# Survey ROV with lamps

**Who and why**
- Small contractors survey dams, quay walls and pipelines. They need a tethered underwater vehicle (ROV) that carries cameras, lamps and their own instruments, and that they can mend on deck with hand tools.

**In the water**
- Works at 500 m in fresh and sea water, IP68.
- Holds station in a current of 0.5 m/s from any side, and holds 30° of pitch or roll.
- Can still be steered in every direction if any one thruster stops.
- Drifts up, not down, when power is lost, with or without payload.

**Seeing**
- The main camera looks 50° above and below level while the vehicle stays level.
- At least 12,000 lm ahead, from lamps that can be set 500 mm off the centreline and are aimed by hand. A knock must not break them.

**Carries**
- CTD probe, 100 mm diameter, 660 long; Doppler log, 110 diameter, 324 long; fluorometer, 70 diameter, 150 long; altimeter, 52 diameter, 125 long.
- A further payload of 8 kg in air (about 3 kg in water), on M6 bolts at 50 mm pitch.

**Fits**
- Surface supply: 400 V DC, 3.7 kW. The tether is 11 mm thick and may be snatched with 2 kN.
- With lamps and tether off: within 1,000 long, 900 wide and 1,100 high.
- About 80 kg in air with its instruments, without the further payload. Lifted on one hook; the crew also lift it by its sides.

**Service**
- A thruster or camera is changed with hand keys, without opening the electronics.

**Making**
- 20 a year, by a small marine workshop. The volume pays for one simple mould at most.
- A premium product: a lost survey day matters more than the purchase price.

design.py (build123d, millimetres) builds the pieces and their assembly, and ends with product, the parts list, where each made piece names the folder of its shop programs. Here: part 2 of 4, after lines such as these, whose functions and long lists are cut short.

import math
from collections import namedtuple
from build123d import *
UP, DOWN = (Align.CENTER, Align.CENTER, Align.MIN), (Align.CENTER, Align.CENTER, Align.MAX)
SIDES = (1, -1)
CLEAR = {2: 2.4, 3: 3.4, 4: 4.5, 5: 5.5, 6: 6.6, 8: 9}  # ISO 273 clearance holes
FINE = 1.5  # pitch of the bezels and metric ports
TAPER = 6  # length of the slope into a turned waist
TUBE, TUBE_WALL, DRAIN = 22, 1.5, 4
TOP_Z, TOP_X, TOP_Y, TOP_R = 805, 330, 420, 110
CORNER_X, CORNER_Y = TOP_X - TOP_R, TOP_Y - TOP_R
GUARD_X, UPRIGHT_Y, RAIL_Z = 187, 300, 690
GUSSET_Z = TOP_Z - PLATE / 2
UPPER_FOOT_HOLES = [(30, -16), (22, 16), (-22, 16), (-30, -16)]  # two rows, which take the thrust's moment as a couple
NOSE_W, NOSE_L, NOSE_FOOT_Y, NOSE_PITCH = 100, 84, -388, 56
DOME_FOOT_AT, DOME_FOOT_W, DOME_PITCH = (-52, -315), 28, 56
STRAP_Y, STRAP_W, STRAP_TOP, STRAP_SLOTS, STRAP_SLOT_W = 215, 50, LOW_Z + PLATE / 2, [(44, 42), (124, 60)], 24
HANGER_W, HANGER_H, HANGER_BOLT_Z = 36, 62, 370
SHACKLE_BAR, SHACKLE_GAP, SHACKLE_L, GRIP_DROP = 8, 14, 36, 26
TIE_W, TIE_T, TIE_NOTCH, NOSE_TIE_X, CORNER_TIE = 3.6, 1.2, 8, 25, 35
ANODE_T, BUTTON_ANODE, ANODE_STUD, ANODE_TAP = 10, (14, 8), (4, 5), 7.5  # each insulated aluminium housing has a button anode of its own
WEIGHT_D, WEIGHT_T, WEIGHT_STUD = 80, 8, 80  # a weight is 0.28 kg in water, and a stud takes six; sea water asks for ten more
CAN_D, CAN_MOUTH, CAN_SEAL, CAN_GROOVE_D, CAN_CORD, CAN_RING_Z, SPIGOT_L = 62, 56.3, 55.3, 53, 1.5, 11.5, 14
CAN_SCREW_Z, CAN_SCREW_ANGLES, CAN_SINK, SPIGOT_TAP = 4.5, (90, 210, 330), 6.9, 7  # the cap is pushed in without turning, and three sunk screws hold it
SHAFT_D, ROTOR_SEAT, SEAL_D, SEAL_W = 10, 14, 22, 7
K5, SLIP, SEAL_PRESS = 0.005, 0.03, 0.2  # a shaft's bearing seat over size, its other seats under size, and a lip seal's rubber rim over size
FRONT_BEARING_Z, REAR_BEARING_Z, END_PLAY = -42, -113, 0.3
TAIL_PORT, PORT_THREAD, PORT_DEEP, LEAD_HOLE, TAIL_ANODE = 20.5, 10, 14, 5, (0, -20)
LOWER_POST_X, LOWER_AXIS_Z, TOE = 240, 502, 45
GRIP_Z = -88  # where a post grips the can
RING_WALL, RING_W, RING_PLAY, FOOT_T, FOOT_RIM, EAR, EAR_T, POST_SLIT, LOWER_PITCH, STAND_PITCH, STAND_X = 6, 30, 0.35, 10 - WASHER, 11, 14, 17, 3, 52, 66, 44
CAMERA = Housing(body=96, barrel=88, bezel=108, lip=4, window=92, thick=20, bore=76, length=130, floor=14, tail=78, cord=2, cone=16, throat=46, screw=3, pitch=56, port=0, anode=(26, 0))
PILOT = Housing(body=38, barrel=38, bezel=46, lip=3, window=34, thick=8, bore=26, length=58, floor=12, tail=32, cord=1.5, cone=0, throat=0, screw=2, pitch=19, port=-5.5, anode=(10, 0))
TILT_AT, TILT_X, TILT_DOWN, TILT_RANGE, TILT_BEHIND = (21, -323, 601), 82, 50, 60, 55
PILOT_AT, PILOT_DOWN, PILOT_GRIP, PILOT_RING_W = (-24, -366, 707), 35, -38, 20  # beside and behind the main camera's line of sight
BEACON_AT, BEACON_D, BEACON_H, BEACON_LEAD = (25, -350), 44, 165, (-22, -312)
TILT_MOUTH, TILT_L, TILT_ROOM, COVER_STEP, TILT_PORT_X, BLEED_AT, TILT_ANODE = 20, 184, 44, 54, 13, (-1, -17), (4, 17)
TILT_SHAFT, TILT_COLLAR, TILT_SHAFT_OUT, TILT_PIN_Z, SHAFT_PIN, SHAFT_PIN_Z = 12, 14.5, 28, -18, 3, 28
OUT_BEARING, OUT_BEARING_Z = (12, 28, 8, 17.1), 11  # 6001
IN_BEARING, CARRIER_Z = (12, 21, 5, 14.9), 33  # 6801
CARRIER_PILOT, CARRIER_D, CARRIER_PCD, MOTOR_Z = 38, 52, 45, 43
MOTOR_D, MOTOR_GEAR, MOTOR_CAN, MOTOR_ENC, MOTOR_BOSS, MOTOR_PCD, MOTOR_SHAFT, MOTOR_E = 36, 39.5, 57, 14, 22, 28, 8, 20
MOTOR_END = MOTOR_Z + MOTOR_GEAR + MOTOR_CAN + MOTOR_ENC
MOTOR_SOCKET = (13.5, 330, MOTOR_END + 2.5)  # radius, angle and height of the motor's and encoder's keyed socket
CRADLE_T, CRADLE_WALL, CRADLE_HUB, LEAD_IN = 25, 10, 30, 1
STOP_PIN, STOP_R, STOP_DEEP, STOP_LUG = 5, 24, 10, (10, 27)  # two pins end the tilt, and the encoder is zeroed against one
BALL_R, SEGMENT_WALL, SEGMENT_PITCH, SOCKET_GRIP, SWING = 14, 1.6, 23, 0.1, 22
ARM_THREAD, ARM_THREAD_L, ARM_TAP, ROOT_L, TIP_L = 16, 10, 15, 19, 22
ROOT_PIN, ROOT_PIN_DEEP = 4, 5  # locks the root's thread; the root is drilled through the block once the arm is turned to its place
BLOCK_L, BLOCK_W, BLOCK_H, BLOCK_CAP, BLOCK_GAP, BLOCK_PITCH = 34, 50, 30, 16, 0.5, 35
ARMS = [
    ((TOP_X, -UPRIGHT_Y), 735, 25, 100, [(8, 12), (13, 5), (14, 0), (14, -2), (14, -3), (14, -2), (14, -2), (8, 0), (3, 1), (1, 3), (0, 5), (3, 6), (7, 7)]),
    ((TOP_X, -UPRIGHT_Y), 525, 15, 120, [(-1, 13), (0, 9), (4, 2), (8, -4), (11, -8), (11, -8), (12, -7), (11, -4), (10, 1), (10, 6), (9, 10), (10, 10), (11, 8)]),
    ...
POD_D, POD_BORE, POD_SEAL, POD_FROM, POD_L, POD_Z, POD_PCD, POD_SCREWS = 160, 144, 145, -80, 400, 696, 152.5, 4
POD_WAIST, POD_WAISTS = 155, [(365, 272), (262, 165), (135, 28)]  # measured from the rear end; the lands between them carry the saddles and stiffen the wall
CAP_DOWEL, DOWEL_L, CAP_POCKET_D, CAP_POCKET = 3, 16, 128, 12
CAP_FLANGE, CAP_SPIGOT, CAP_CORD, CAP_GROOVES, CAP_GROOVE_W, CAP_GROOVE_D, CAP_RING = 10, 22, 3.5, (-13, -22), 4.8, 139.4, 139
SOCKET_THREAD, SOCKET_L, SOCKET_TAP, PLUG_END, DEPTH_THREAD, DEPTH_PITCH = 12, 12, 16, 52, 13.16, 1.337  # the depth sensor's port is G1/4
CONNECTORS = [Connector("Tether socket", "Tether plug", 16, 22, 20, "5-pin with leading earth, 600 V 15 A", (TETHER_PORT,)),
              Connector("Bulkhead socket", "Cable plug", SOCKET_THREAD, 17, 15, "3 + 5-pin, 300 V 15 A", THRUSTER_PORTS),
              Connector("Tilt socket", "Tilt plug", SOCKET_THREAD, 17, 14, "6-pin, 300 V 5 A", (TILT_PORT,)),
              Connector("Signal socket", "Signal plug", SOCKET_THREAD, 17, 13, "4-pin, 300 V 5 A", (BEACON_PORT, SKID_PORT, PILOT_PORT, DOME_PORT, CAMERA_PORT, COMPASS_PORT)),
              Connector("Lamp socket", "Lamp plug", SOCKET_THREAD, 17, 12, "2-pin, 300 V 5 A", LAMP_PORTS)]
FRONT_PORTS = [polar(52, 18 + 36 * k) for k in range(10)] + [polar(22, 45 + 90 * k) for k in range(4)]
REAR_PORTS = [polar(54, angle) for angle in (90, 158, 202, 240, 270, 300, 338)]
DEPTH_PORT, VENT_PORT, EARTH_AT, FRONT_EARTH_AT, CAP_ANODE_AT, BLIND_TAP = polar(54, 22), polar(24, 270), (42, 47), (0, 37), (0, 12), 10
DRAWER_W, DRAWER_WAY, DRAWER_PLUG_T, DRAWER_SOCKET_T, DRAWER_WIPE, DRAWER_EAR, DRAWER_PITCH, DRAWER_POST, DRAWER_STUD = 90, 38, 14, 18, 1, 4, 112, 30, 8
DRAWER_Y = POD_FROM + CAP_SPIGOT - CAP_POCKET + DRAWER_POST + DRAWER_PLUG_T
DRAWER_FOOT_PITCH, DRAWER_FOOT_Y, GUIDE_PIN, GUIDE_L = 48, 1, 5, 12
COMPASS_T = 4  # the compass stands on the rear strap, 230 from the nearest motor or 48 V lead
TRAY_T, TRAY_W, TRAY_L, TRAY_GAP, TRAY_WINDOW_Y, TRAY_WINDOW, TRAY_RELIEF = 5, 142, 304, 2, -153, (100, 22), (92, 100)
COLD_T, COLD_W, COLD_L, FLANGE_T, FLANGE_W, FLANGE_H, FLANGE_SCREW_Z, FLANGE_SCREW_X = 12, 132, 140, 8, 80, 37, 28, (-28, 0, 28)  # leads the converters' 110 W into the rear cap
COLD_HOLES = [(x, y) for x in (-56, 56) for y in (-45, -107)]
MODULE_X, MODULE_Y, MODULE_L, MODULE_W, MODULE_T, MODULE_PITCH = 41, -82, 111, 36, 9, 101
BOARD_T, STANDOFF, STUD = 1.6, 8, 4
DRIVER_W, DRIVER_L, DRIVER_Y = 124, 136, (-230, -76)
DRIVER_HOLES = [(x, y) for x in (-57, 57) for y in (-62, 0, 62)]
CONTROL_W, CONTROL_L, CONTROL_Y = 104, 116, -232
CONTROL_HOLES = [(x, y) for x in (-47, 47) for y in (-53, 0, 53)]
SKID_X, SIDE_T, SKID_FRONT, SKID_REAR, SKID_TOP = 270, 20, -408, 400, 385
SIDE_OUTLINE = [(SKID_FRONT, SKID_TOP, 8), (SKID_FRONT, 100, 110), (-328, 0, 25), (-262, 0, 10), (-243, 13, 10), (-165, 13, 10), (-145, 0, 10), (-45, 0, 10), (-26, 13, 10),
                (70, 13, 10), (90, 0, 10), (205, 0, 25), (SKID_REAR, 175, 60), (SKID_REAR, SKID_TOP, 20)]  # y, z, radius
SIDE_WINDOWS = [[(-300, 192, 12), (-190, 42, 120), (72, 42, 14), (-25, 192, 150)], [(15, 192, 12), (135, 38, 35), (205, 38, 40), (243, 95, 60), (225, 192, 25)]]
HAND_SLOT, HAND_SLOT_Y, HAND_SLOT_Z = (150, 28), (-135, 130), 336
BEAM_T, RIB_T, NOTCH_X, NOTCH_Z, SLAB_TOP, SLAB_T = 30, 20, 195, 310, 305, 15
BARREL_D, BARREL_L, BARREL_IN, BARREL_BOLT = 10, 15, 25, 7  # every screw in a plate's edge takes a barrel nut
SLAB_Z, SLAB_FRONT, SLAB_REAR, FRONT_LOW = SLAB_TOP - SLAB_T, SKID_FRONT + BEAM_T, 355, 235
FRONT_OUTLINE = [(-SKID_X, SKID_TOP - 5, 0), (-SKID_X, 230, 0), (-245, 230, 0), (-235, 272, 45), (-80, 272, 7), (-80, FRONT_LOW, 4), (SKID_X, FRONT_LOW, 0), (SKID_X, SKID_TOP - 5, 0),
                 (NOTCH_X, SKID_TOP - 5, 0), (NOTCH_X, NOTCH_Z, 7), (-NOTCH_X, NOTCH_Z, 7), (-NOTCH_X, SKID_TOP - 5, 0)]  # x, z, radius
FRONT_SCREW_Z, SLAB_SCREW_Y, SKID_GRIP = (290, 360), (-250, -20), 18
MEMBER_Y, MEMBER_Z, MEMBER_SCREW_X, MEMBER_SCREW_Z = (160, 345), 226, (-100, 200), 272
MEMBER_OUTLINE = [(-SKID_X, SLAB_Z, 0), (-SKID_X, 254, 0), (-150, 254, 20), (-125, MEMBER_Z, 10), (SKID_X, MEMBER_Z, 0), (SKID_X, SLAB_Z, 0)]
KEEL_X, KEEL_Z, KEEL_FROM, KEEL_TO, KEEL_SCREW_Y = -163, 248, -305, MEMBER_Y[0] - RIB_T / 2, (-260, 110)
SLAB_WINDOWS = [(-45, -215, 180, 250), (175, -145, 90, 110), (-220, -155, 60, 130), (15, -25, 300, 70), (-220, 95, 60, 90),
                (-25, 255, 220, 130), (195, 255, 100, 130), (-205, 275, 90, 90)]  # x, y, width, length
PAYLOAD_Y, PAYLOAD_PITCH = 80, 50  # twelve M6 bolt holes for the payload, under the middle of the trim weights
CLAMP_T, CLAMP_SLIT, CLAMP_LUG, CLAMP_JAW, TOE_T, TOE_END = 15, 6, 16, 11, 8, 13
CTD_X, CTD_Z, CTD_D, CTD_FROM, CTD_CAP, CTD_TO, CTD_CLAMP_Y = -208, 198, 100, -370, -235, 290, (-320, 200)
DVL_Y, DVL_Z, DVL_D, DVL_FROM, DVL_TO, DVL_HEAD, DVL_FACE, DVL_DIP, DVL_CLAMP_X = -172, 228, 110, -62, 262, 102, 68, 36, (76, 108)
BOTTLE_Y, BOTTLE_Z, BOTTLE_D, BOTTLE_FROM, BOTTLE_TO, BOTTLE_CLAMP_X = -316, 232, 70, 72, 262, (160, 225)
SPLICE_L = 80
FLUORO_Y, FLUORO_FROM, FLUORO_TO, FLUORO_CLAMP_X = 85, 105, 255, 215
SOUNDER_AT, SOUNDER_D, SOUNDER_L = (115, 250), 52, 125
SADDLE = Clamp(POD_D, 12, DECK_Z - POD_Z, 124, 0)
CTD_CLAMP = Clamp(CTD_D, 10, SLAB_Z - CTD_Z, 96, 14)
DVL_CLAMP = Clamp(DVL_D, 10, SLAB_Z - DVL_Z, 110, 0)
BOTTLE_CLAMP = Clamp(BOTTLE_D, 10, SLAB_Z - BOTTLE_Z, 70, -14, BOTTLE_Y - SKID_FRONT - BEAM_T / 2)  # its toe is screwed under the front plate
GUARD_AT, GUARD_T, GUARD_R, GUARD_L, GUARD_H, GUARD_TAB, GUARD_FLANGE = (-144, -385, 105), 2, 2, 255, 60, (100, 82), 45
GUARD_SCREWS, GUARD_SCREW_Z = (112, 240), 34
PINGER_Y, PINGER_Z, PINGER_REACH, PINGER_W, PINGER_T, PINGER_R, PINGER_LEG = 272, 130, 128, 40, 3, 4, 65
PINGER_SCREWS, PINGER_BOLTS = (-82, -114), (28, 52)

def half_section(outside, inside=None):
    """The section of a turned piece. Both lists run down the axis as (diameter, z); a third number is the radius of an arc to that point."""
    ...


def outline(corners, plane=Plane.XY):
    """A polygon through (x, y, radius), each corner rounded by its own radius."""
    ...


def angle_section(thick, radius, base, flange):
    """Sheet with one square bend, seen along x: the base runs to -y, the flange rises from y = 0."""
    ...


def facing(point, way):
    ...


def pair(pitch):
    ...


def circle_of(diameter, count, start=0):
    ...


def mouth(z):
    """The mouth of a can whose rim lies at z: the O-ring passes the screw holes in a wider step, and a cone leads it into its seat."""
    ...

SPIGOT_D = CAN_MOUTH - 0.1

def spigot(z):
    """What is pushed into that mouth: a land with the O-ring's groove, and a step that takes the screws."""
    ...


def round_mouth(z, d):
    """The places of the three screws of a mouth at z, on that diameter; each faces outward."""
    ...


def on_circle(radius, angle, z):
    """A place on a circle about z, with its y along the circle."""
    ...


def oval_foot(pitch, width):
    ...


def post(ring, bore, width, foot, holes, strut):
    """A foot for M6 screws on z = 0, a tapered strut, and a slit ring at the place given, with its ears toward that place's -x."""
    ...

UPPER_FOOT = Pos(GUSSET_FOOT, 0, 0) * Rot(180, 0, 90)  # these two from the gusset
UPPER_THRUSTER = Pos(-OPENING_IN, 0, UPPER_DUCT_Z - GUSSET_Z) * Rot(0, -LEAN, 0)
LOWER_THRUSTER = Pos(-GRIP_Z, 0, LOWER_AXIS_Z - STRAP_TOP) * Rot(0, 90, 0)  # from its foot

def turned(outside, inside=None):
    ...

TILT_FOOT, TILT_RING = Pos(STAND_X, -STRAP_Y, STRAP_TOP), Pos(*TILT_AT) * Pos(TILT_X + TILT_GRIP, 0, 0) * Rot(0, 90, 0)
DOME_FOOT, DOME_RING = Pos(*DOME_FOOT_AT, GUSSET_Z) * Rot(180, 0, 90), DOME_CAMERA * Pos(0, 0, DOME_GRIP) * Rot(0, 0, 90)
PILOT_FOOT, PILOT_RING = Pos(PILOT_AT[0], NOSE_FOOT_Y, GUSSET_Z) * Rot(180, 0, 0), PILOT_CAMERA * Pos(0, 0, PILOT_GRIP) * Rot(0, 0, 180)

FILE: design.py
def make_tilt_stand():
    return post(TILT_FOOT.inverse() * TILT_RING, CAN_D, RING_W, *oval_foot(STAND_PITCH, STRAP_W), (34, 26))


def make_dome_hanger():
    return post(DOME_FOOT.inverse() * DOME_RING, CAMERA.barrel, RING_W, *oval_foot(DOME_PITCH, DOME_FOOT_W), (26, 20))


def make_pilot_hanger():
    return post(PILOT_FOOT.inverse() * PILOT_RING, PILOT.barrel, PILOT_RING_W, *oval_foot(NOSE_PITCH, 30), (28, 16))


# Tilt unit

TILT_END = TILT_MOUTH + 17
OUT_SEAT = OUT_BEARING_Z + OUT_BEARING[2]
TILT_NOSE_OUTSIDE = [(CARRIER_D - 1, TILT_END), (CARRIER_D, TILT_END - 0.5), (CARRIER_D, TILT_MOUTH + SPIGOT_L), *spigot(TILT_MOUTH), (CAN_D, 3), (CAN_D - 6, 0, 3)]
TILT_NOSE_INSIDE = [(CARRIER_PILOT + 1, TILT_END), (CARRIER_PILOT, TILT_END - 0.5), (CARRIER_PILOT, OUT_SEAT), (OUT_BEARING[1] + 1, OUT_SEAT), (OUT_BEARING[1], OUT_SEAT - 0.5), (OUT_BEARING[1], OUT_BEARING_Z),
                    (24, OUT_BEARING_Z), (24, OUT_BEARING_Z - 1), (14, OUT_BEARING_Z - 1), (14, SEAL_W + 0.5), (SEAL_D, SEAL_W + 0.5), (SEAL_D, 1), (SEAL_D + 1, 0)]
CARRIER_HOLES, MOTOR_HOLES, CARRIER_TAP = circle_of(CARRIER_PCD, 3), circle_of(MOTOR_PCD, 4, 45), 7.5
TILT_UP, TILT_LOW = -TILT_RANGE - TILT_DOWN, TILT_RANGE - TILT_DOWN
STOP_LEAN = math.degrees(math.asin((CRADLE_T + STOP_PIN) / 2 / STOP_R))
STOP_HOLES = [circle_of(2 * STOP_R, 1, 90 + angle)[0] for angle in (TILT_UP - STOP_LEAN, TILT_LOW + STOP_LEAN)]


def make_tilt_nose():
    with BuildPart() as nose:
        revolve(half_section(TILT_NOSE_OUTSIDE, TILT_NOSE_INSIDE), Axis.Z)
        with Locations(*[(x, y, TILT_END) for x, y in CARRIER_HOLES]):
            Cylinder(1.5, CARRIER_TAP, align=DOWN, mode=Mode.SUBTRACT)
        with Locations(*[(x, y, STOP_DEEP) for x, y in STOP_HOLES]):
            Cylinder(STOP_PIN / 2, STOP_DEEP, align=DOWN, mode=Mode.SUBTRACT)
            Cone(STOP_PIN / 2, 0, 0.3 * STOP_PIN, align=UP, mode=Mode.SUBTRACT)  # the drill's point
        with Locations(*round_mouth(TILT_MOUTH, SPIGOT_D)):
            Cylinder(1.5, SPIGOT_TAP, align=DOWN, mode=Mode.SUBTRACT)
    return nose.part


IN_SEAT = CARRIER_Z + IN_BEARING[2] + END_PLAY
CARRIER_OUTSIDE = [(CARRIER_D - 1, MOTOR_Z), (CARRIER_D, MOTOR_Z - 0.5), (CARRIER_D, TILT_END), (CARRIER_PILOT - 0.04, TILT_END), (CARRIER_PILOT - 0.04, CARRIER_Z + 0.5), (CARRIER_PILOT - 1, CARRIER_Z)]
CARRIER_INSIDE = [(MOTOR_BOSS + 0.7, MOTOR_Z), (MOTOR_BOSS + 0.1, MOTOR_Z - 0.3), (MOTOR_BOSS + 0.1, MOTOR_Z - 2.8), (18, MOTOR_Z - 2.8), (18, IN_SEAT), (IN_BEARING[1], IN_SEAT),
                  (IN_BEARING[1], CARRIER_Z + 0.4), (IN_BEARING[1] + 0.8, CARRIER_Z)]


def make_motor_carrier():
    with BuildPart() as carrier:
        revolve(half_section(CARRIER_OUTSIDE, CARRIER_INSIDE), Axis.Z)
        with Locations(*CARRIER_HOLES, *MOTOR_HOLES):
            Hole(CLEAR[3] / 2)
    return carrier.part


TILT_FLOOR = TILT_L - 12
COVER_WAIST = [(CAN_D, TILT_L - 16), (TILT_ROOM + 8, TILT_L - 16 - 2 * TAPER), (TILT_ROOM + 8, MOTOR_Z + 12 + 2 * TAPER), (CAN_D, MOTOR_Z + 12)]
COVER_OUTSIDE = [(CAN_D - 12, TILT_L), (CAN_D, TILT_L - 6, 6), *COVER_WAIST, (CAN_D, TILT_MOUTH + 0.5), (CAN_D - 1, TILT_MOUTH)]
COVER_INSIDE = [(0, TILT_L), (0, TILT_FLOOR), (TILT_ROOM, TILT_FLOOR), (TILT_ROOM, MOTOR_Z + 8), (COVER_STEP, MOTOR_Z + 8), (COVER_STEP, TILT_MOUTH + SPIGOT_L + 2), *mouth(TILT_MOUTH)]
COVER_PORTS = [*[(x, y, PORT_THREAD) for x, y in pair(2 * TILT_PORT_X)], (*BLEED_AT, 6)]


def make_tilt_cover():
    with BuildPart() as cover:
        revolve(half_section(COVER_OUTSIDE, COVER_INSIDE), Axis.Z)
        for x, y, thread in COVER_PORTS:
            with Locations((x, y, TILT_L)):
                Hole(thread / 2, TILT_L - TILT_FLOOR)
        with Locations((*TILT_ANODE, TILT_L)):
            Hole(ANODE_STUD[0] / 2, ANODE_TAP)
        with Locations(*round_mouth(TILT_MOUTH, CAN_D)):
            CounterSinkHole(CLEAR[3] / 2, CAN_SINK / 2, 5, 90)
    return cover.part


TILT_SHAFT_END = CARRIER_Z + IN_BEARING[2]
TILT_TRACK, TILT_JOURNAL = TILT_SHAFT - SLIP, TILT_SHAFT + K5
TILT_SHAFT_OUTSIDE = [(TILT_SHAFT - 1, TILT_SHAFT_END), (TILT_JOURNAL, TILT_SHAFT_END - 0.5), (TILT_JOURNAL, CARRIER_Z), (TILT_COLLAR, CARRIER_Z), (TILT_COLLAR, OUT_SEAT), (TILT_JOURNAL, OUT_SEAT),
                      (TILT_JOURNAL, OUT_BEARING_Z), (TILT_TRACK, OUT_BEARING_Z), (TILT_TRACK, 2 - TILT_SHAFT_OUT), (TILT_SHAFT - 1.6, -TILT_SHAFT_OUT)]
TILT_SHAFT_INSIDE = [(MOTOR_SHAFT, TILT_SHAFT_END), (MOTOR_SHAFT, MOTOR_Z - MOTOR_E - 2), (0, MOTOR_Z - MOTOR_E - 2), (0, -TILT_SHAFT_OUT)]
CRADLE_PIN = 4


def make_tilt_shaft():
    with BuildPart() as shaft:
        revolve(half_section(TILT_SHAFT_OUTSIDE, TILT_SHAFT_INSIDE), Axis.Z)
        with Locations(facing((0, 0, TILT_PIN_Z), (1, 0, 0))):
            Hole(CRADLE_PIN / 2)
        with Locations(facing((0, 0, SHAFT_PIN_Z), (1, 0, 0))):
            Hole(SHAFT_PIN / 2)
    return shaft.part


CRADLE_R = CAMERA.barrel / 2 + CRADLE_WALL
CRADLE_SCREW_Y, CRADLE_END = -CRADLE_R - CLAMP_LUG / 2, TILT_X - 2


def make_camera_cradle():
    with BuildPart() as cradle:
        with BuildSketch():
            Circle(CRADLE_R)
            Rectangle(CRADLE_END, CRADLE_HUB, align=(Align.MIN, Align.CENTER))
            with Locations((CRADLE_END, 0)):
                Rectangle(*STOP_LUG, align=(Align.MAX, Align.MIN))
            Rectangle(2 * CLAMP_JAW + CLAMP_SLIT + 2, CRADLE_R + CLAMP_LUG, align=(Align.CENTER, Align.MAX))
            fillet(vertices().filter_by(lambda v: v.X * v.Y), 4)
            Circle(CAMERA.barrel / 2, mode=Mode.SUBTRACT)
            Rectangle(CLAMP_SLIT, 2 * CRADLE_R, align=(Align.CENTER, Align.MAX), mode=Mode.SUBTRACT)
        extrude(amount=CRADLE_T / 2, both=True)
        with Locations(facing((0, 0, 0), (1, 0, 0))):
            Cylinder(TILT_SHAFT / 2, TILT_X, align=UP, mode=Mode.SUBTRACT)
        with Locations(facing((CRADLE_END, 0, 0), (1, 0, 0))):
            CounterSinkHole(TILT_SHAFT / 2, TILT_SHAFT / 2 + LEAD_IN, CRADLE_WALL, 90)
        with Locations((0, 0, CRADLE_T / 2)):
            Cone(CAMERA.barrel / 2, CAMERA.barrel / 2 + LEAD_IN, LEAD_IN, align=DOWN, mode=Mode.SUBTRACT)
        with Locations((TILT_X + TILT_PIN_Z, 0)):
            Hole(CRADLE_PIN / 2)
        with Locations(facing((0, CRADLE_SCREW_Y, 0), (1, 0, 0))):
            Cylinder(3, CRADLE_HUB, align=UP, mode=Mode.SUBTRACT)
            Cylinder(CLEAR[6] / 2, CRADLE_HUB, align=DOWN, mode=Mode.SUBTRACT)
    return cradle.part


def make_gear_motor():
    with BuildPart() as motor:
        Cylinder(MOTOR_D / 2, MOTOR_GEAR, align=DOWN)
        Cylinder(MOTOR_D / 2 - 0.1, MOTOR_GEAR + MOTOR_CAN, align=DOWN)
        Cylinder(MOTOR_D * 0.45, MOTOR_GEAR + MOTOR_CAN + MOTOR_ENC, align=DOWN)  # the encoder under its cap
        Cylinder(MOTOR_BOSS / 2, 2.5, align=UP)
        with Locations(on_circle(MOTOR_SOCKET[0], -MOTOR_SOCKET[1], MOTOR_Z - MOTOR_END)):
            Box(5, 7, 5, align=(Align.CENTER, Align.MAX, Align.MAX))
        with Locations(*MOTOR_HOLES):
            Cylinder(1.5, 7, align=DOWN, mode=Mode.SUBTRACT)
        Cylinder(MOTOR_SHAFT / 2 + 0.1, 14, mode=Mode.SUBTRACT)
    return motor.part


def make_gear_motor_shaft():
    with BuildPart() as shaft:
        with Locations((0, 0, -7)):
            Cylinder(MOTOR_SHAFT / 2, MOTOR_E + 7, align=UP)
        chamfer(shaft.edges().group_by(Axis.Z)[-1], 0.4)
        with Locations(facing((0, 0, MOTOR_Z - SHAFT_PIN_Z), (1, 0, 0))):
            Hole(SHAFT_PIN / 2)
    return shaft.part


# Lamp arms

def on_ball(radius, latitude, z=0):
    return radius * math.cos(math.radians(latitude)), z + radius * math.sin(math.radians(latitude))


def arm_piece(socket, ball_z, middle=()):
    """A thin socket about the origin, which springs over the ball before it and grips it; a ball at ball_z; and a fitting's section between or beyond them."""
    grip = BALL_R - SOCKET_GRIP
    outer, inner = [], []
    if socket:
        outer.append([on_ball(grip + SEGMENT_WALL, a) for a in (-12, 10, 49)])
        inner.append([on_ball(grip, a) for a in (-12, 15, 52)])
    if middle:
        outer += [[p] for p in middle[0]]
        inner += [[p] for p in middle[1]]
    if ball_z:
        outer.append([on_ball(BALL_R, a, ball_z) for a in (-45, 0, 30)])
        inner.append([on_ball(BALL_R - SEGMENT_WALL, a, ball_z) for a in (-48, 0, 30)])
    runs = outer + [run[::-1] for run in inner[::-1]]
    with BuildPart() as piece:
        with BuildSketch(Plane.XZ):
            with BuildLine():
                for run, after in zip(runs, runs[1:] + runs[:1]):
                    if len(run) == 3:
                        ThreePointArc(*run)
                    Line(run[-1], after[0])
            make_face()
        revolve(axis=Axis.Z)
    return piece.part


def make_arm_segment():
    return arm_piece(True, SEGMENT_PITCH)


def make_arm_root():
    r = ARM_THREAD / 2
    with BuildPart() as root:
        add(arm_piece(False, ROOT_L, ([(r, -ARM_THREAD_L), (r, 0), (13, 0), (13, 4), (10, 5)], [(5, -ARM_THREAD_L), (5, 3)])))
        with Locations(facing((0, 0, -ROOT_PIN_DEEP), (1, 0, 0))):
            Hole(ROOT_PIN / 2)
    return root.part


def make_arm_tip():
    r = ARM_THREAD / 2
    return arm_piece(True, 0, ([(10, TIP_L - 7), (13, TIP_L - 5), (13, TIP_L), (r, TIP_L), (r, TIP_L + ARM_THREAD_L)], [(5, TIP_L - 5), (5, TIP_L + ARM_THREAD_L)]))


BLOCK_TAP = 17


def tube_block(length):
    with BuildSketch(mode=Mode.PRIVATE) as shape:
        add(outline([(BLOCK_GAP, -BLOCK_W / 2, 0), (length, -BLOCK_W / 2, 3), (length, BLOCK_W / 2, 3), (BLOCK_GAP, BLOCK_W / 2, 0)]))
        Circle(TUBE / 2, mode=Mode.SUBTRACT)
    return shape.sketch


def make_arm_block():
    with BuildPart() as block:
        extrude(tube_block(BLOCK_L), BLOCK_H / 2, both=True)
        with Locations(facing((BLOCK_L, 0, 0), (1, 0, 0))):
            Hole(ARM_THREAD / 2, ARM_TAP)
        with Locations((BLOCK_L - ROOT_PIN_DEEP, 0)):
            Hole(ROOT_PIN / 2)
        with Locations(*[facing((BLOCK_GAP, side * BLOCK_PITCH / 2, 0), (-1, 0, 0)) for side in SIDES]):
            Hole(3, BLOCK_TAP)
    return block.part


def make_block_cap():
    with BuildPart() as cap:
        extrude(tube_block(BLOCK_CAP), BLOCK_H / 2, both=True)
        with Locations(*[facing((0, side * BLOCK_PITCH / 2, 0), (1, 0, 0)) for side in SIDES]):
            Hole(CLEAR[6] / 2)
    return cap.part


# Electronics pod

SEAL_LAND, POD_TAP = CAP_SPIGOT + 4, 12
WAISTS = [[(POD_D, top), (POD_WAIST, top - TAPER), (POD_WAIST, low + TAPER), (POD_D, low)] for top, low in POD_WAISTS]
POD_OUTSIDE = [(POD_D - 1, POD_L), (POD_D, POD_L - 0.5), *[p for waist in WAISTS for p in waist], (POD_D, 0.5), (POD_D - 1, 0)]
POD_INSIDE = [(POD_SEAL + 1.5, POD_L), (POD_SEAL, POD_L - 2), (POD_SEAL, POD_L - SEAL_LAND), (POD_BORE, POD_L - SEAL_LAND - 1), (POD_BORE, SEAL_LAND + 1), (POD_SEAL, SEAL_LAND), (POD_SEAL, 2), (POD_SEAL + 1.5, 0)]
POD_HOLES, DOWEL_AT = circle_of(POD_PCD, POD_SCREWS, 45), (0, POD_PCD / 2)
JACK_HOLES = pair(POD_PCD)  # two M4 x 30 screws in these push a cap off its seals


def make_pod_tube():
    with BuildPart() as tube:
        revolve(half_section(POD_OUTSIDE, POD_INSIDE), Axis.Z)
        with Locations(*[(x, y, z) for x, y in POD_HOLES for z in (0, POD_L)]):
            Cylinder(2, 2 * POD_TAP, mode=Mode.SUBTRACT)
        with Locations(facing((*DOWEL_AT, DOWEL_L / 2), (0, 0, 1)), facing((*DOWEL_AT, POD_L - DOWEL_L / 2), (0, 0, -1))):
            Cylinder(CAP_DOWEL / 2, DOWEL_L / 2, align=DOWN, mode=Mode.SUBTRACT)
            Cone(CAP_DOWEL / 2, 0, 0.3 * CAP_DOWEL, align=UP, mode=Mode.SUBTRACT)  # the drill's point
    return tube.part


CAP_T, CAP_LAND, FLANGE_TAP = CAP_FLANGE + CAP_SPIGOT, POD_SEAL - 0.1, 12
CAP_OUTSIDE = [(POD_D - 2, 0), (POD_D, -1), (POD_D, -CAP_FLANGE), (CAP_LAND, -CAP_FLANGE),
               *[p for z in CAP_GROOVES for p in ((CAP_LAND, z), (CAP_GROOVE_D, z), (CAP_GROOVE_D, z - CAP_GROOVE_W), (CAP_LAND, z - CAP_GROOVE_W))], (CAP_LAND, 1.5 - CAP_T), (CAP_LAND - 2, -CAP_T)]
POCKET_Z = CAP_POCKET - CAP_T
FRONT_INSIDE = [(0, 0), (0, POCKET_Z), (CAP_POCKET_D, POCKET_Z), (CAP_POCKET_D, 0.5 - CAP_T), (CAP_POCKET_D + 1, -CAP_T)]
PORT_THREADS = {port: c.thread for c in CONNECTORS for port in c.ports}
PORT_TAPS = [(*at, PORT_THREADS[port], PORT_THREADS[port] - FINE, FINE) for port, at in enumerate([*FRONT_PORTS, *REAR_PORTS])]  # place, thread, core, pitch
FRONT_TAPS = PORT_TAPS[:len(FRONT_PORTS)]
REAR_TAPS = [*PORT_TAPS[len(FRONT_PORTS):], (*VENT_PORT, SOCKET_THREAD, SOCKET_THREAD - FINE, FINE), (*DEPTH_PORT, DEPTH_THREAD, 11.8, DEPTH_PITCH)]
FRONT_BLIND = [*[((*at, POCKET_Z), -1, 4, DRAWER_STUD + 3) for at in pair(DRAWER_PITCH)], ((*FRONT_EARTH_AT, POCKET_Z), -1, 4, BLIND_TAP)]  # place, side, thread, depth
REAR_BLIND = [*[((x, FLANGE_SCREW_Z + TRAY_T / 2, -CAP_T), -1, 5, FLANGE_TAP) for x in FLANGE_SCREW_X], *[((side * EARTH_AT[0], EARTH_AT[1], -CAP_T), -1, 4, BLIND_TAP) for side in SIDES],
              ((*CAP_ANODE_AT, 0), 1, 6, BLIND_TAP)]
DOWEL_HOLE = CAP_DOWEL + 0.4


def end_cap(ports, blind, inside=None):
    with BuildPart() as cap:
        revolve(half_section(CAP_OUTSIDE, inside), Axis.Z)
        for x, y, thread, core, _ in ports:
            with Locations((x, y)):
                CounterBoreHole(core / 2, thread / 2, SOCKET_TAP, CAP_T)
        for places, d in ((POD_HOLES, CLEAR[4]), (JACK_HOLES, 4), ([DOWEL_AT], DOWEL_HOLE)):
            with Locations(*places):
                Hole(d / 2, CAP_FLANGE)
        for at, side, thread, depth in blind:
            with Locations(facing(at, (0, 0, side))):
                Hole(thread / 2, depth)
    return cap.part


def make_front_cap():
    return end_cap(FRONT_TAPS, FRONT_BLIND, FRONT_INSIDE)


def make_rear_cap():
    return end_cap(REAR_TAPS, REAR_BLIND)


MODULE_HOLES = [(x, MODULE_Y + side * MODULE_PITCH / 2) for x in (-MODULE_X, MODULE_X, 0) for side in SIDES]
TRAY_Y = POD_FROM + POD_L - CAP_SPIGOT
DRAWER_FOOT = [(x, DRAWER_FOOT_Y - TRAY_Y) for x, _ in pair(DRAWER_FOOT_PITCH)]
TRAY_TAPS = [*[(x, y + middle) for middle in DRIVER_Y for x, y in DRIVER_HOLES], *[(x, y + CONTROL_Y) for x, y in CONTROL_HOLES], *DRAWER_FOOT]


def make_tray():
    with BuildPart() as tray:
        with BuildSketch():
            with Locations((0, -TRAY_GAP)):
                RectangleRounded(TRAY_W, TRAY_L - TRAY_GAP, 5, align=(Align.CENTER, Align.MAX))
            with Locations((0, TRAY_WINDOW_Y)):
                SlotOverall(*TRAY_WINDOW, mode=Mode.SUBTRACT)
            with Locations((0, DRIVER_Y[1])):
                RectangleRounded(*TRAY_RELIEF, 10, mode=Mode.SUBTRACT)
            with Locations(*TRAY_TAPS):
                Circle(1.5, mode=Mode.SUBTRACT)
            with Locations(*COLD_HOLES):
                Circle(CLEAR[4] / 2, mode=Mode.SUBTRACT)
        extrude(amount=TRAY_T)
    return tray.part


MODULE_TAP = 8


def make_cold_plate():
    with BuildPart() as plate:
        Box(COLD_W, COLD_L, COLD_T, align=(Align.CENTER, Align.MAX, Align.MIN))
        Box(FLANGE_W, FLANGE_T, FLANGE_H, align=(Align.CENTER, Align.MAX, Align.MIN))
        with Locations(*[(x, y, COLD_T) for x, y in MODULE_HOLES]):
            Hole(1.5, MODULE_TAP)
        with Locations(*COLD_HOLES):
            Cylinder(2, BLIND_TAP, align=UP, mode=Mode.SUBTRACT)
        with Locations(*[facing((x, 0, FLANGE_SCREW_Z), (0, 1, 0)) for x in FLANGE_SCREW_X]):
            Hole(CLEAR[5] / 2, FLANGE_T)
    return plate.part


def bare_board(width, length, holes):
    with BuildPart() as board:
        with BuildSketch():
            RectangleRounded(width, length, 3)
            with Locations(*holes):
                Circle(1.6, mode=Mode.SUBTRACT)
        extrude(amount=BOARD_T)
    return board.part


def make_driver_board():
    return bare_board(DRIVER_W, DRIVER_L, DRIVER_HOLES)


def make_control_board():
    return bare_board(CONTROL_W, CONTROL_L, CONTROL_HOLES)


def make_converter():
    with BuildPart() as module:
        Box(MODULE_W, MODULE_L, MODULE_T, align=UP)
        chamfer(module.edges().filter_by(Axis.Y).group_by(Axis.Z)[-1], 1)
        with Locations(*circle_of(MODULE_PITCH, 2, 90)):
            Hole(CLEAR[3] / 2)
    return module.part


def make_modem():
    with BuildPart() as modem:
        Box(2 * MODULE_X + 10, MODULE_L, BOARD_T, align=UP)
        Box(2 * MODULE_X - 12, MODULE_L - 16, 12, align=UP)
        with Locations(*[(x, y - MODULE_Y) for x, y in MODULE_HOLES[:4]]):
            Hole(1.6)
    return modem.part


def drawer_shell(z):
    """The frame that carries the contacts: power along the bottom, signals along the top. The contacts aren't drawn"""
    window = 4 * DRAWER_WAY - DRAWER_W
    with BuildSketch(Plane.XY.offset(z), mode=Mode.PRIVATE) as shell:
        RectangleRounded(DRAWER_W, DRAWER_W, 16)
        RectangleRounded(window, window, 4, mode=Mode.SUBTRACT)
    return shell.sketch


def make_drawer_plug():
    with BuildPart() as plug:
        with Locations(*[(x, y, DRAWER_PLUG_T) for x, y in pair(DRAWER_PITCH - 14)]):
            Box(26, 14, DRAWER_EAR, align=DOWN)
        extrude(drawer_shell(0), DRAWER_PLUG_T)
        with Locations(*pair(2 * DRAWER_WAY)):
            Cylinder(GUIDE_PIN / 2, GUIDE_L, align=DOWN)
        chamfer(plug.edges().group_by(Axis.Z)[0], 2)
        with Locations(*pair(DRAWER_PITCH)):
            Hole(CLEAR[4] / 2)
    return plug.part


def make_drawer_socket():
    screw_z = DRAWER_Y - DRAWER_FOOT_Y
    with BuildPart() as socket:
        extrude(drawer_shell(-DRAWER_SOCKET_T), DRAWER_SOCKET_T - DRAWER_WIPE)
        with Locations((0, TRAY_T / 2, screw_z - 5)):
            Box(DRAWER_W - 2, DRAWER_EAR, 17, align=(Align.CENTER, Align.MIN, Align.MIN))
        with Locations(*[(x, y, -DRAWER_WIPE) for x, y in pair(2 * DRAWER_WAY)]):
            CounterSinkHole(GUIDE_PIN / 2 + 0.2, GUIDE_PIN, GUIDE_L + 1, 90)
        with Locations(*[facing((x, 0, screw_z), (0, 1, 0)) for x, _ in DRAWER_FOOT]):
            Hole(CLEAR[3] / 2)
    return socket.part


def make_leak_probe():
    with BuildPart() as probe:
        Box(8, 32, 3, align=(Align.CENTER, Align.MAX, Align.MIN))
    return probe.part


# Skid

TOE_TOP = FRONT_LOW - BOTTLE_Z


def clamp_screw(c):
    """Where the screw across the slit bears on the lower jaw."""
    return c.bore / 2 + c.wall + CLAMP_LUG / 2, c.lug - CLAMP_SLIT / 2 - CLAMP_JAW


def hanging_clamp(c):
    outer = c.bore / 2 + c.wall
    x, y = clamp_screw(c)
    with BuildPart() as clamp:
        with BuildSketch():
            Circle(outer)
            Polygon((-outer, 0), (0, 0), (0, y), (outer + CLAMP_LUG, y), (outer + CLAMP_LUG, c.drop), (-outer, c.drop), align=None)
            Rectangle(4 * outer, 2 * c.drop + 4 * outer, mode=Mode.INTERSECT)
            if c.toe:
                with Locations((outer, TOE_TOP)):
                    Rectangle(c.toe + TOE_END - outer, TOE_T, align=(Align.MIN, Align.MAX))
                fillet(vertices().filter_by(lambda v: abs(v.Y - TOE_TOP + TOE_T) < 0.01 and v.X > x), 2.5)
                with Locations((outer + CLAMP_LUG + 1, TOE_TOP + 1.5)):
                    Circle(3, mode=Mode.SUBTRACT)  # clears the plate's edge
            with Locations((0, c.drop)):
                Rectangle(4 * outer, outer, align=(Align.CENTER, Align.MIN), mode=Mode.SUBTRACT)
            fillet(vertices().filter_by(lambda v: abs(v.Y - y) < 0.01 and 1 < v.X < x), 3)
            Circle(c.bore / 2, mode=Mode.SUBTRACT)
            with Locations((0, c.lug)):
                Rectangle(2 * outer, CLAMP_SLIT, align=(Align.MIN, Align.CENTER), mode=Mode.SUBTRACT)
        extrude(amount=CLAMP_T / 2, both=True)
        with Locations(*[facing((at, c.drop, 0), (0, 1, 0)) for at, _ in pair(c.pitch)]):
            Cylinder(3, SKID_GRIP, align=DOWN, mode=Mode.SUBTRACT)
        with Locations(facing((x, y, 0), (0, -1, 0))):
            CounterBoreHole(3, CLEAR[6] / 2, CLAMP_JAW + 1, CLAMP_JAW + CLAMP_SLIT + 16)
        if c.toe:
            with Locations(facing((c.toe, TOE_TOP, 0), (0, 1, 0))):
                Hole(CLEAR[6] / 2, TOE_T)
    return clamp.part


def make_pod_saddle():
    return hanging_clamp(SADDLE)


def make_ctd_clamp():
    return hanging_clamp(CTD_CLAMP)


def make_dvl_clamp():
    return hanging_clamp(DVL_CLAMP)


def make_bottle_clamp():
    return hanging_clamp(BOTTLE_CLAMP)


SIDE_SCREWS = [*[(SKID_FRONT + BEAM_T / 2, z) for z in FRONT_SCREW_Z], *[(y, SLAB_Z + SLAB_T / 2) for y in SLAB_SCREW_Y], *[(y, MEMBER_SCREW_Z) for y in MEMBER_Y]]
SIDE_BOLTS = [(side * STRAP_Y, HANGER_BOLT_Z) for side in SIDES]
SIDE_BRACKET = [(PINGER_Y, PINGER_Z + z) for z in PINGER_BOLTS]


def make_side_plate():
    with BuildPart() as plate:
        with BuildSketch():
            add(outline(SIDE_OUTLINE))
            for window in SIDE_WINDOWS:
                add(outline(window), mode=Mode.SUBTRACT)
            with Locations(*[(y, HAND_SLOT_Z) for y in HAND_SLOT_Y]):
                SlotOverall(*HAND_SLOT, mode=Mode.SUBTRACT)
            with Locations(*SIDE_SCREWS, *SIDE_BRACKET):
                Circle(CLEAR[6] / 2, mode=Mode.SUBTRACT)
            with Locations(*SIDE_BOLTS):
                Circle(CLEAR[8] / 2, mode=Mode.SUBTRACT)
        extrude(amount=SIDE_T / 2, both=True)
    return plate.part


# Screw holes in the edges of the skid's plates: place, and the way out of the hole
FRONT_EDGE_HOLES = [*[((side * SKID_X, z, 0), (side, 0, 0)) for side in SIDES for z in FRONT_SCREW_Z], *[((x, FRONT_LOW, 0), (0, -1, 0)) for x in BOTTLE_CLAMP_X]]
MEMBER_EDGE_HOLES = [*[((side * SKID_X, MEMBER_SCREW_Z, 0), (side, 0, 0)) for side in SIDES], *[((x, SLAB_Z, 0), (0, 1, 0)) for x in MEMBER_SCREW_X]]
KEEL_EDGE_HOLES = [((y, SLAB_Z, 0), (0, 1, 0)) for y in KEEL_SCREW_Y]
SLAB_EDGE_HOLES = [((side * SKID_X, y, 0), (side, 0, 0)) for side in SIDES for y in SLAB_SCREW_Y]
BARREL_HOLE, EDGE_DEEP = BARREL_D + 0.2, BARREL_IN + BARREL_D / 2 + 7


def barrels(edge_holes):
    """The barrel nuts of these holes: each goes in from the plate's -z face, with its thread in line with the screw."""
    return [Location(Plane(Vector(at) - Vector(out) * BARREL_IN - Vector(0, 0, BARREL_L / 2), x_dir=out, z_dir=(0, 0, -1))) for at, out in edge_holes]


def edge_bolted(shape, thick, edge_holes):
    with BuildPart() as plate:
        extrude(shape, thick / 2, both=True)
        with Locations(*[facing(*hole) for hole in edge_holes]):
            Hole(BARREL_BOLT / 2, EDGE_DEEP)
        with Locations(*[at * Pos(0, 0, -BARREL_L) for at in barrels(edge_holes)]):
            Cylinder(BARREL_HOLE / 2, thick, align=UP, mode=Mode.SUBTRACT)
    return plate.part

def make_front_plate():
    return edge_bolted(outline(FRONT_OUTLINE), BEAM_T, FRONT_EDGE_HOLES)


def make_cross_member():
    return edge_bolted(outline(MEMBER_OUTLINE), RIB_T, MEMBER_EDGE_HOLES)


def make_keel_beam():
    return edge_bolted(outline([(KEEL_FROM, SLAB_Z, 0), (KEEL_FROM, KEEL_Z, 8), (KEEL_TO, KEEL_Z, 0), (KEEL_TO, SLAB_Z, 0)]), RIB_T, KEEL_EDGE_HOLES)


ALONG, ACROSS = Rot(90, 0, 0), Rot(90, -90, 0)  # a clamp or plate that stands up, facing the bow or a side
CTD_CLAMPS = [Pos(CTD_X, y, CTD_Z) * ALONG for y in CTD_CLAMP_Y]
DVL_CLAMPS = [Pos(x, DVL_Y, DVL_Z) * Rot(90, 90, 0) for x in DVL_CLAMP_X]
BOTTLE_CLAMPS = [Pos(x, y, BOTTLE_Z) * ACROSS for x, y in [*[(x, BOTTLE_Y) for x in BOTTLE_CLAMP_X], (FLUORO_CLAMP_X, FLUORO_Y)]]
SKID_CLAMPS = [*[(at, CTD_CLAMP) for at in CTD_CLAMPS], *[(at, DVL_CLAMP) for at in DVL_CLAMPS], *[(at, BOTTLE_CLAMP) for at in BOTTLE_CLAMPS]]
BEAM_HOLES = [*[(x, y) for y in MEMBER_Y for x in MEMBER_SCREW_X], *[(KEEL_X, y) for y in KEEL_SCREW_Y]]
HANGING_HOLES = [SOUNDER_AT, *[tuple((at * Pos(x, 0, 0)).position)[:2] for at, c in SKID_CLAMPS for x, _ in pair(c.pitch)]]
PAYLOAD_HOLES = [(PAYLOAD_PITCH * (i - 1.5), PAYLOAD_Y + PAYLOAD_PITCH * k) for i in range(4) for k in (-1, 0, 1)]
SLAB_HOLES = [*BEAM_HOLES, *HANGING_HOLES, *PAYLOAD_HOLES]


def make_skid_slab():
    with BuildSketch() as slab:
        with Locations((0, SLAB_FRONT)):
            Rectangle(2 * SKID_X, SLAB_REAR - SLAB_FRONT, align=(Align.CENTER, Align.MIN))
        for x, y, width, length in SLAB_WINDOWS:
            with Locations((x, y)):
                RectangleRounded(width, length, 25, mode=Mode.SUBTRACT)
        with Locations(*SLAB_HOLES):
            Circle(CLEAR[6] / 2, mode=Mode.SUBTRACT)
    return edge_bolted(slab.sketch, SLAB_T, SLAB_EDGE_HOLES)


def make_trim_weight():
    with BuildPart() as weight:
        Cylinder(WEIGHT_D / 2, WEIGHT_T, align=UP)
        Hole(CLEAR[6] / 2)
    return weight.part


def make_cell_guard():
    tab_l, tab_h = GUARD_TAB
    with BuildPart() as guard:
        extrude(angle_section(GUARD_T, GUARD_R, 10, GUARD_FLANGE), GUARD_L, dir=(1, 0, 0))
        extrude(outline([(0, -10, 0), (0, -tab_h, 8), (tab_l, -tab_h, 8), (tab_l + 10, -GUARD_H, 6), (GUARD_L, -GUARD_H, 8), (GUARD_L, -10, 0)]), GUARD_T, dir=(0, 0, 1))
        with BuildSketch():
            with Locations((36, -GUARD_SCREW_Z), (76, -GUARD_SCREW_Z)):
                Circle(12)
            with Locations((158, -GUARD_SCREW_Z)):
                RectangleRounded(64, 28, 5)
            with Locations((216, -GUARD_SCREW_Z)):
                SlotOverall(28, 18, rotation=90)
            with Locations(*[(x, -GUARD_SCREW_Z) for x in GUARD_SCREWS]):
                Circle(CLEAR[5] / 2)
        extrude(amount=GUARD_T, mode=Mode.SUBTRACT)
        with BuildSketch(Plane.XZ):
            with Locations((GUARD_L / 2, 25)):
                with GridLocations(40, 0, 6, 1):
                    SlotOverall(24, 12, rotation=90)
        extrude(amount=GUARD_T, mode=Mode.SUBTRACT)
    return guard.part


def make_pinger_bracket():
    with BuildPart() as bracket:
        extrude(angle_section(PINGER_T, PINGER_R, PINGER_REACH, PINGER_LEG), PINGER_W / 2, both=True)
        with Locations(*[(0, y) for y in PINGER_SCREWS]):
            Hole(CLEAR[5] / 2)
        with Locations(*[facing((0, 0, z), (0, 1, 0)) for z in PINGER_BOLTS]):
            Hole(CLEAR[6] / 2, PINGER_T)
    return bracket.part


# Instruments, bought complete

INSTRUMENT_TAP = 16
CELL_HOLES = [(GUARD_AT[0] - GUARD_T - CTD_X, GUARD_AT[2] + GUARD_SCREW_Z - CTD_Z, -GUARD_AT[1] - x) for x in GUARD_SCREWS]


def make_ctd_probe():
    """Its axis is z, which points ahead; y is up."""
    face, level, _ = CELL_HOLES[0]
    with BuildPart() as ctd:
        with Locations((face - 20, level + 2, 210)):
            Box(40, 44, 155)  # the conductivity cell
        with Locations((0, 0, -CTD_CAP)):
            Cylinder(CTD_D / 2 + 0.5, 100, align=UP, mode=Mode.SUBTRACT)
        revolve(half_section([(CTD_D, -CTD_CAP), (CTD_D, -128), (CTD_D - 4, -128), (CTD_D - 4, -132), (CTD_D, -132), (CTD_D, 12 - CTD_TO), (CTD_D - 24, -CTD_TO, 12)]), Axis.Z)
        for x, y, d, z0, z1 in ((8, -70, 44, -70, 85), (52, -47, 44, -185, -30)):  # the pump and the oxygen sensor
            with Locations((x, y, z0)):
                Cylinder(d / 2, z1 - z0, align=UP)
                with Locations((0, 0, 20), (0, 0, z1 - z0 - 32)):
                    Cylinder(d / 2 + 3, 12, align=UP)
        with Locations(*[facing(hole, (1, 0, 0)) for hole in CELL_HOLES]):
            Hole(2.5, INSTRUMENT_TAP)
    return ctd.part


def make_ctd_end_cap():
    return turned([(18, -CTD_FROM), (18, -CTD_FROM - 24), (CTD_D - 16, -CTD_FROM - 24), (CTD_D, -CTD_FROM - 32, 8), (CTD_D, -CTD_CAP)])


DVL_LOOK = facing((0, 0, 0), (-math.sin(math.radians(DVL_DIP)), -math.cos(math.radians(DVL_DIP)), 0))


def make_doppler_log():
    """Its axis is z, which points to port; y is up."""
    with BuildPart() as log:
        revolve(half_section([(DVL_D - 10, DVL_TO), (DVL_D, DVL_TO - 5), (DVL_D, DVL_FROM + 12), (DVL_D - 24, DVL_FROM, 12)]), Axis.Z)
        with Locations(DVL_LOOK):
            Cylinder(DVL_HEAD / 2, DVL_FACE, align=UP)
            with Locations((0, 0, DVL_FACE)):
                Cylinder(DVL_HEAD / 2 - 8, 4, align=DOWN, mode=Mode.SUBTRACT)
    return log.part


def make_doppler_face():
    with BuildPart() as face:
        Cylinder(DVL_HEAD / 2 - 8, 4, align=DOWN)
    return face.part


def make_bottle(length):
    return turned([(BOTTLE_D - 8, length), (BOTTLE_D, length - 4), (BOTTLE_D, 20), (BOTTLE_D - 3, 20), (BOTTLE_D - 3, 18), (BOTTLE_D, 18), (BOTTLE_D, 4), (BOTTLE_D - 8, 0)])


def make_splice():
    return turned([(20, 0), (20, -6), (42, -6), (50, -10, 4), (50, 4 - SPLICE_L), (42, -SPLICE_L, 4)])


def make_altimeter():
    with BuildPart() as sounder:
        revolve(half_section([(SOUNDER_D, 0), (SOUNDER_D, 30 - SOUNDER_L), (SOUNDER_D + 10, 25 - SOUNDER_L), (SOUNDER_D + 10, 3 - SOUNDER_L), (SOUNDER_D + 4, -SOUNDER_L, 3)]), Axis.Z)
        Hole(3, SKID_GRIP)
    return sounder.part


def make_pinger():
    with BuildPart() as pinger:
        with Locations((0, sum(PINGER_SCREWS) / 2)):
            Box(60, 64, 44, align=DOWN)
        fillet(pinger.edges().filter_by(Axis.Y), 6)
        with Locations(*[(0, y) for y in PINGER_SCREWS]):
            Hole(2.5, INSTRUMENT_TAP)
    return pinger.part


def make_beacon():
    with BuildPart() as beacon:
        revolve(half_section([(BEACON_D - 10, BEACON_H), (BEACON_D, BEACON_H - 5, 5), (BEACON_D, 0)]), Axis.Z)
        with Locations((12, 0, BEACON_H)):
            Cylinder(3, 18, align=UP)  # its aerial
        Cylinder(3, INSTRUMENT_TAP, align=UP, mode=Mode.SUBTRACT)
    return beacon.part


COMPASS_HOLES, COMPASS_END = pair(2 * STAND_X - STAND_PITCH), 38


def make_compass():
    with BuildPart() as compass:
        with Locations((0, COMPASS_END)):
            Box(38, COMPASS_END + 9, COMPASS_T, align=(Align.CENTER, Align.MAX, Align.MIN))
            Box(38, COMPASS_END - 9, 22, align=(Align.CENTER, Align.MAX, Align.MIN))
        with Locations(*COMPASS_HOLES):
            Hole(CLEAR[6] / 2)
    return compass.part


# Standard parts

def make_screw(d, length, button=False):
    head, key = {2: (3.8, 1.5), 3: (5.5, 2.5), 4: (7, 3), 5: (8.5, 4), 6: (10, 5), 8: (13, 6)}[d]
    with BuildPart() as screw:
        if button:
            head, key, high = 1.75 * d, key - 1, 0.55 * d
            revolve(half_section([(0.7 * d, high), (head, 0.08 * d, d), (head, 0)]), Axis.Z)
        else:
            high = d
            Cylinder(head / 2, high, align=UP)
        Cylinder(d / 2, length, align=DOWN)
        with BuildSketch(Plane.XY.offset(high)):
            RegularPolygon(key / 2, 6, major_radius=False)
        extrude(amount=-0.55 * high, mode=Mode.SUBTRACT)
    return screw.part


def make_sunk_screw(d, length):
    with BuildPart() as screw:
        revolve(half_section([(2.24 * d, 0), (d, -0.62 * d), (d, -length)]), Axis.Z)
        with BuildSketch():
            RegularPolygon(d / 3, 6, major_radius=False)
        extrude(amount=-0.4 * d, mode=Mode.SUBTRACT)
    return screw.part


def make_stud(d, length):
    return turned([(d, 0), (d, -length)])


def make_barrel_nut():
    with BuildPart() as nut:
        Cylinder(BARREL_D / 2, BARREL_L, align=DOWN)
        Box(BARREL_D, 1.2, 1.5, align=DOWN, mode=Mode.SUBTRACT)
        with Locations(facing((0, 0, -BARREL_L / 2), (1, 0, 0))):
            Hole(3)
    return nut.part


def make_button_anode():
    (d, high), (stud, length) = BUTTON_ANODE, ANODE_STUD
    with BuildPart() as anode:
        revolve(half_section([(d - 2, high), (d, high - 1), (d, 0), (stud, 0), (stud, -length)]), Axis.Z)
        with Locations((0, 0, high)):
            Box(d, 1.6, 2, align=DOWN, mode=Mode.SUBTRACT)
    return anode.part


def make_nut(d, flats, high, collar=0):
    with BuildPart() as nut:
        with BuildSketch():
            RegularPolygon(flats / 2, 6, major_radius=False)
        extrude(amount=high)
        if collar:
            Cylinder(0.47 * flats, high + collar, align=UP)
        Hole(d / 2)
    return nut.part


def make_ring(inside, outside, width):
    return turned([(outside, width), (outside, 0)], [(inside, width), (inside, 0)])


def make_inner_ring(bearing):
    return make_ring(bearing[0], bearing[3], bearing[2])


def make_outer_ring(bearing):
    return make_ring(bearing[3] + 0.2, bearing[1], bearing[2])


def make_spring_pin(d, length):
    """ISO 8752, drawn as driven in; free, it is 0.5 larger than its hole."""
    wall = 0.2 * d
    with BuildPart() as pin:
        revolve(half_section([(d - wall, length), (d, length - wall), (d, wall), (d - wall, 0)], [(d - 2 * wall, length), (d - 2 * wall, 0)]), Axis.Z)
        Box(0.12 * d, d, length, align=(Align.CENTER, Align.MAX, Align.MIN), mode=Mode.SUBTRACT)
    return pin.part


EARTH_PALM, EARTH_T, EARTH_TUBE, EARTH_BORE, EARTH_BARREL, EARTH_END, SPRING_WASHER, TOOTHED_WASHER = 8, 1.6, 4.2, 2.6, 7, 14, 0.5, 0.5


def make_earth_lug():
    with BuildPart() as lug:
        with BuildSketch():
            Circle(EARTH_PALM / 2)
            Polygon((0, -EARTH_PALM / 2), (EARTH_PALM / 2, -EARTH_PALM / 2), (EARTH_END - EARTH_BARREL + 1, -1), (EARTH_END - EARTH_BARREL + 1, 1), (EARTH_PALM / 2, EARTH_PALM / 2), (0, EARTH_PALM / 2), align=None)
        extrude(amount=EARTH_T)
        Hole(4.3 / 2)
        with Locations(facing((EARTH_END, 0, EARTH_TUBE / 2 + 0.1), (1, 0, 0))):
            Cylinder(EARTH_TUBE / 2, EARTH_BARREL, align=DOWN)
            Hole(EARTH_BORE / 2, EARTH_BARREL - 1)
    return lug.part


def make_o_ring(bore, cord):
    with BuildPart() as ring:
        Torus((bore + cord) / 2, cord / 2)
    return ring.part


def make_shaft_seal(d):
    return turned([(SEAL_D - 1, SEAL_W), (SEAL_D + SEAL_PRESS, SEAL_W - 0.7), (SEAL_D + SEAL_PRESS, 0.7), (SEAL_D - 1, 0)],
                  [(SEAL_D - 3, SEAL_W), (SEAL_D - 3, 2), (d + 4, 2), (d + 4.5, 6.5), (d + 3, 6.5), (d, 5), (d + 2.8, 2), (d + 3, 0)])


def port_fitting(thread, depth, flats, body):
    """A stud that seals under its hexagon, with a round body on it."""
    with BuildPart() as fitting:
        with BuildSketch():
            RegularPolygon(flats / 2, 6, major_radius=False)
        extrude(amount=5)
        Cylinder(thread / 2, depth, align=DOWN)
        revolve(half_section([*body, (body[-1][0], 5)]), Axis.Z)
    return fitting.part


BOOT_L, STUD_L, MATE_L, BLEED_L = 40, 9, 22, 8


def make_penetrator():
    return port_fitting(PORT_THREAD, STUD_L, 14, [(9, BOOT_L), (13, 20)])


BOOT_KNEE, BOOT_ANGLE, ELBOW_L = 12, 35, 22
ANGLED, ELBOW = Pos(0, 0, BOOT_KNEE) * Rot(0, BOOT_ANGLE, 0), Pos(0, 0, BOOT_KNEE + 4) * Rot(90, 0, 0)


def make_bent_penetrator(knee, length):
    with BuildPart() as fitting:
        add(port_fitting(PORT_THREAD, STUD_L, 14, [(12, knee.position.Z)]))
        with Locations(knee):
            Sphere(6.8)
            Cone(6.5, 4.5, length, align=UP)
    return fitting.part


def make_compensator(d, high):
    return port_fitting(PORT_THREAD, STUD_L, 17, [(d - 4, high), (d, high - 2), (d, 9), (16, 7)])


def make_bleed_screw():
    return port_fitting(6, BLEED_L, 10, [(8, 6)])


def make_socket(c):
    return port_fitting(c.thread, SOCKET_L, c.flats, [(c.barrel, MATE_L)])


def make_vacuum_plug():
    return port_fitting(SOCKET_THREAD, SOCKET_L, 17, [(12, 14), (15, 12)])


def make_depth_sensor():
    return port_fitting(DEPTH_THREAD, SOCKET_L, 19, [(14, 12), (17, 10)])


def make_plug(c):
    return turned([(c.barrel - 5, PLUG_END), (c.barrel, 30), (c.barrel + 5, 29), (c.barrel + 5, 8)], [(0, PLUG_END), (0, MATE_L), (c.barrel, MATE_L), (c.barrel, 8)])


GRIP_L, GRIP_EYE, TETHER_D = 240, 4, 11


def make_tether_grip():
    """It stays on the tether, whose strength member is potted in it; its eye stands above its front end."""
    with BuildPart() as grip:
        with BuildSketch(Plane.YZ):
            Polygon((10, 2), (GRIP_DROP, -GRIP_EYE - 10), (GRIP_DROP + 10, -GRIP_EYE), (10, 38), align=None)
            with Locations((GRIP_DROP, -GRIP_EYE)):
                Circle(12)
                Circle(SHACKLE_BAR / 2 + 0.6, mode=Mode.SUBTRACT)
        extrude(amount=3, both=True)
        revolve(half_section([(16, GRIP_L), (28, 40), (30, 38), (30, 0)], [(TETHER_D + 1, GRIP_L), (TETHER_D + 1, 0)]), Axis.Z)
    return grip.part


def make_shackle():
    """Its bolt lies along x, and its bow toward y."""
    r = (SHACKLE_GAP + SHACKLE_BAR) / 2
    with BuildPart() as shackle:
        with BuildLine() as path:
            Line((-r, 0), (-r, SHACKLE_L - r))
            ThreePointArc((-r, SHACKLE_L - r), (0, SHACKLE_L), (r, SHACKLE_L - r))
            Line((r, SHACKLE_L - r), (r, 0))
        with BuildSketch(Plane((-r, 0, 0), z_dir=(0, 1, 0))):
            Circle(SHACKLE_BAR / 2 - 0.1)
        sweep(path=path.line)
        with Locations(*[facing((x, 0, 0), (1, 0, 0)) for x, _ in pair(2 * r)]):
            Cylinder(SHACKLE_BAR + 1, SHACKLE_BAR)
            Hole(4.2)
    return shackle.part


def make_standoff(d, flats, high, stud):
    with BuildPart() as standoff:
        with BuildSketch():
            RegularPolygon(flats / 2, 6, major_radius=False)
        extrude(amount=high)
        Cylinder(d / 2, stud, align=DOWN)
        with Locations((0, 0, high)):
            Cylinder(d / 2, 2 * d, align=DOWN, mode=Mode.SUBTRACT)
    return standoff.part


def make_cable_tie():
    with BuildPart() as tie:
        with Locations((TUBE / 2 + 2.4, 0)):
            Box(4.6, 6.4, 6.2)
        Cylinder(TUBE / 2 + TIE_T, TIE_W)
        Hole(TUBE / 2)
    return tie.part


# Where everything stands

FLIP = Rot(180, 0, 0)
SIDEWAYS = Rot(90, 90, 0)  # local z to port, local y up
CORNERS = [(sx, sy) for sy in (-1, 1) for sx in SIDES]  # port bow, starboard bow, port quarter, starboard quarter
UPRIGHTS = [*[((sx * GUARD_X, -TOP_Y), (0, 1, 0)) for sx in SIDES], *[((sx * TOP_X, sy * UPRIGHT_Y), (-sx, 0, 0)) for sx, sy in CORNERS]]  # place, way inboard
GUSSETS = [Pos(sx * CORNER_X, sy * CORNER_Y, GUSSET_Z) * Rot(0, 0, math.degrees(math.atan2(sy, sx))) for sx, sy in CORNERS]
LOWER_FEET = [Pos(sx * LOWER_POST_X, sy * STRAP_Y, STRAP_TOP) * Rot(0, 0, sy * 90 + sx * sy * TOE) for sx, sy in CORNERS]
THRUSTERS = [*[at * UPPER_THRUSTER for at in GUSSETS], *[at * LOWER_THRUSTER for at in LOWER_FEET]]
THRUSTER_NAMES = [f"{level} {corner} propeller" for level in ("upper", "lower") for corner in ("port bow", "starboard bow", "port quarter", "starboard quarter")]
HANDS = [1, -1, -1, 1, 1, -1, -1, 1]
FEET = [*[(at * UPPER_FOOT, UPPER_FOOT_HOLES) for at in GUSSETS], *[(at, pair(LOWER_PITCH)) for at in LOWER_FEET],
        (TILT_FOOT, pair(STAND_PITCH)), (DOME_FOOT, pair(DOME_PITCH)), (PILOT_FOOT, pair(NOSE_PITCH))]
RINGS = [*[(at * Pos(0, 0, GRIP_Z), CAN_D) for at in THRUSTERS], (TILT_RING, CAN_D), (DOME_RING, CAMERA.barrel), (PILOT_RING, PILOT.barrel)]
BLOCKS = [Pos(*upright, z) * Rot(0, 0, heading) for upright, z, heading, _, _ in ARMS]
ROOTS = [at * Pos(BLOCK_L, 0, 0) * Rot(0, 90, 0) for at in BLOCKS]


def chain(root, bends):
    """The place of each socket along an arm; the last is the tip's."""
    places, ball = [], root * Pos(0, 0, ROOT_L)
    for bend in bends:
        places.append(ball * Rot(*bend, 0))
        ball = places[-1] * Pos(0, 0, SEGMENT_PITCH)
    return places


CHAINS = [chain(root, arm[4]) for root, arm in zip(ROOTS, ARMS)]
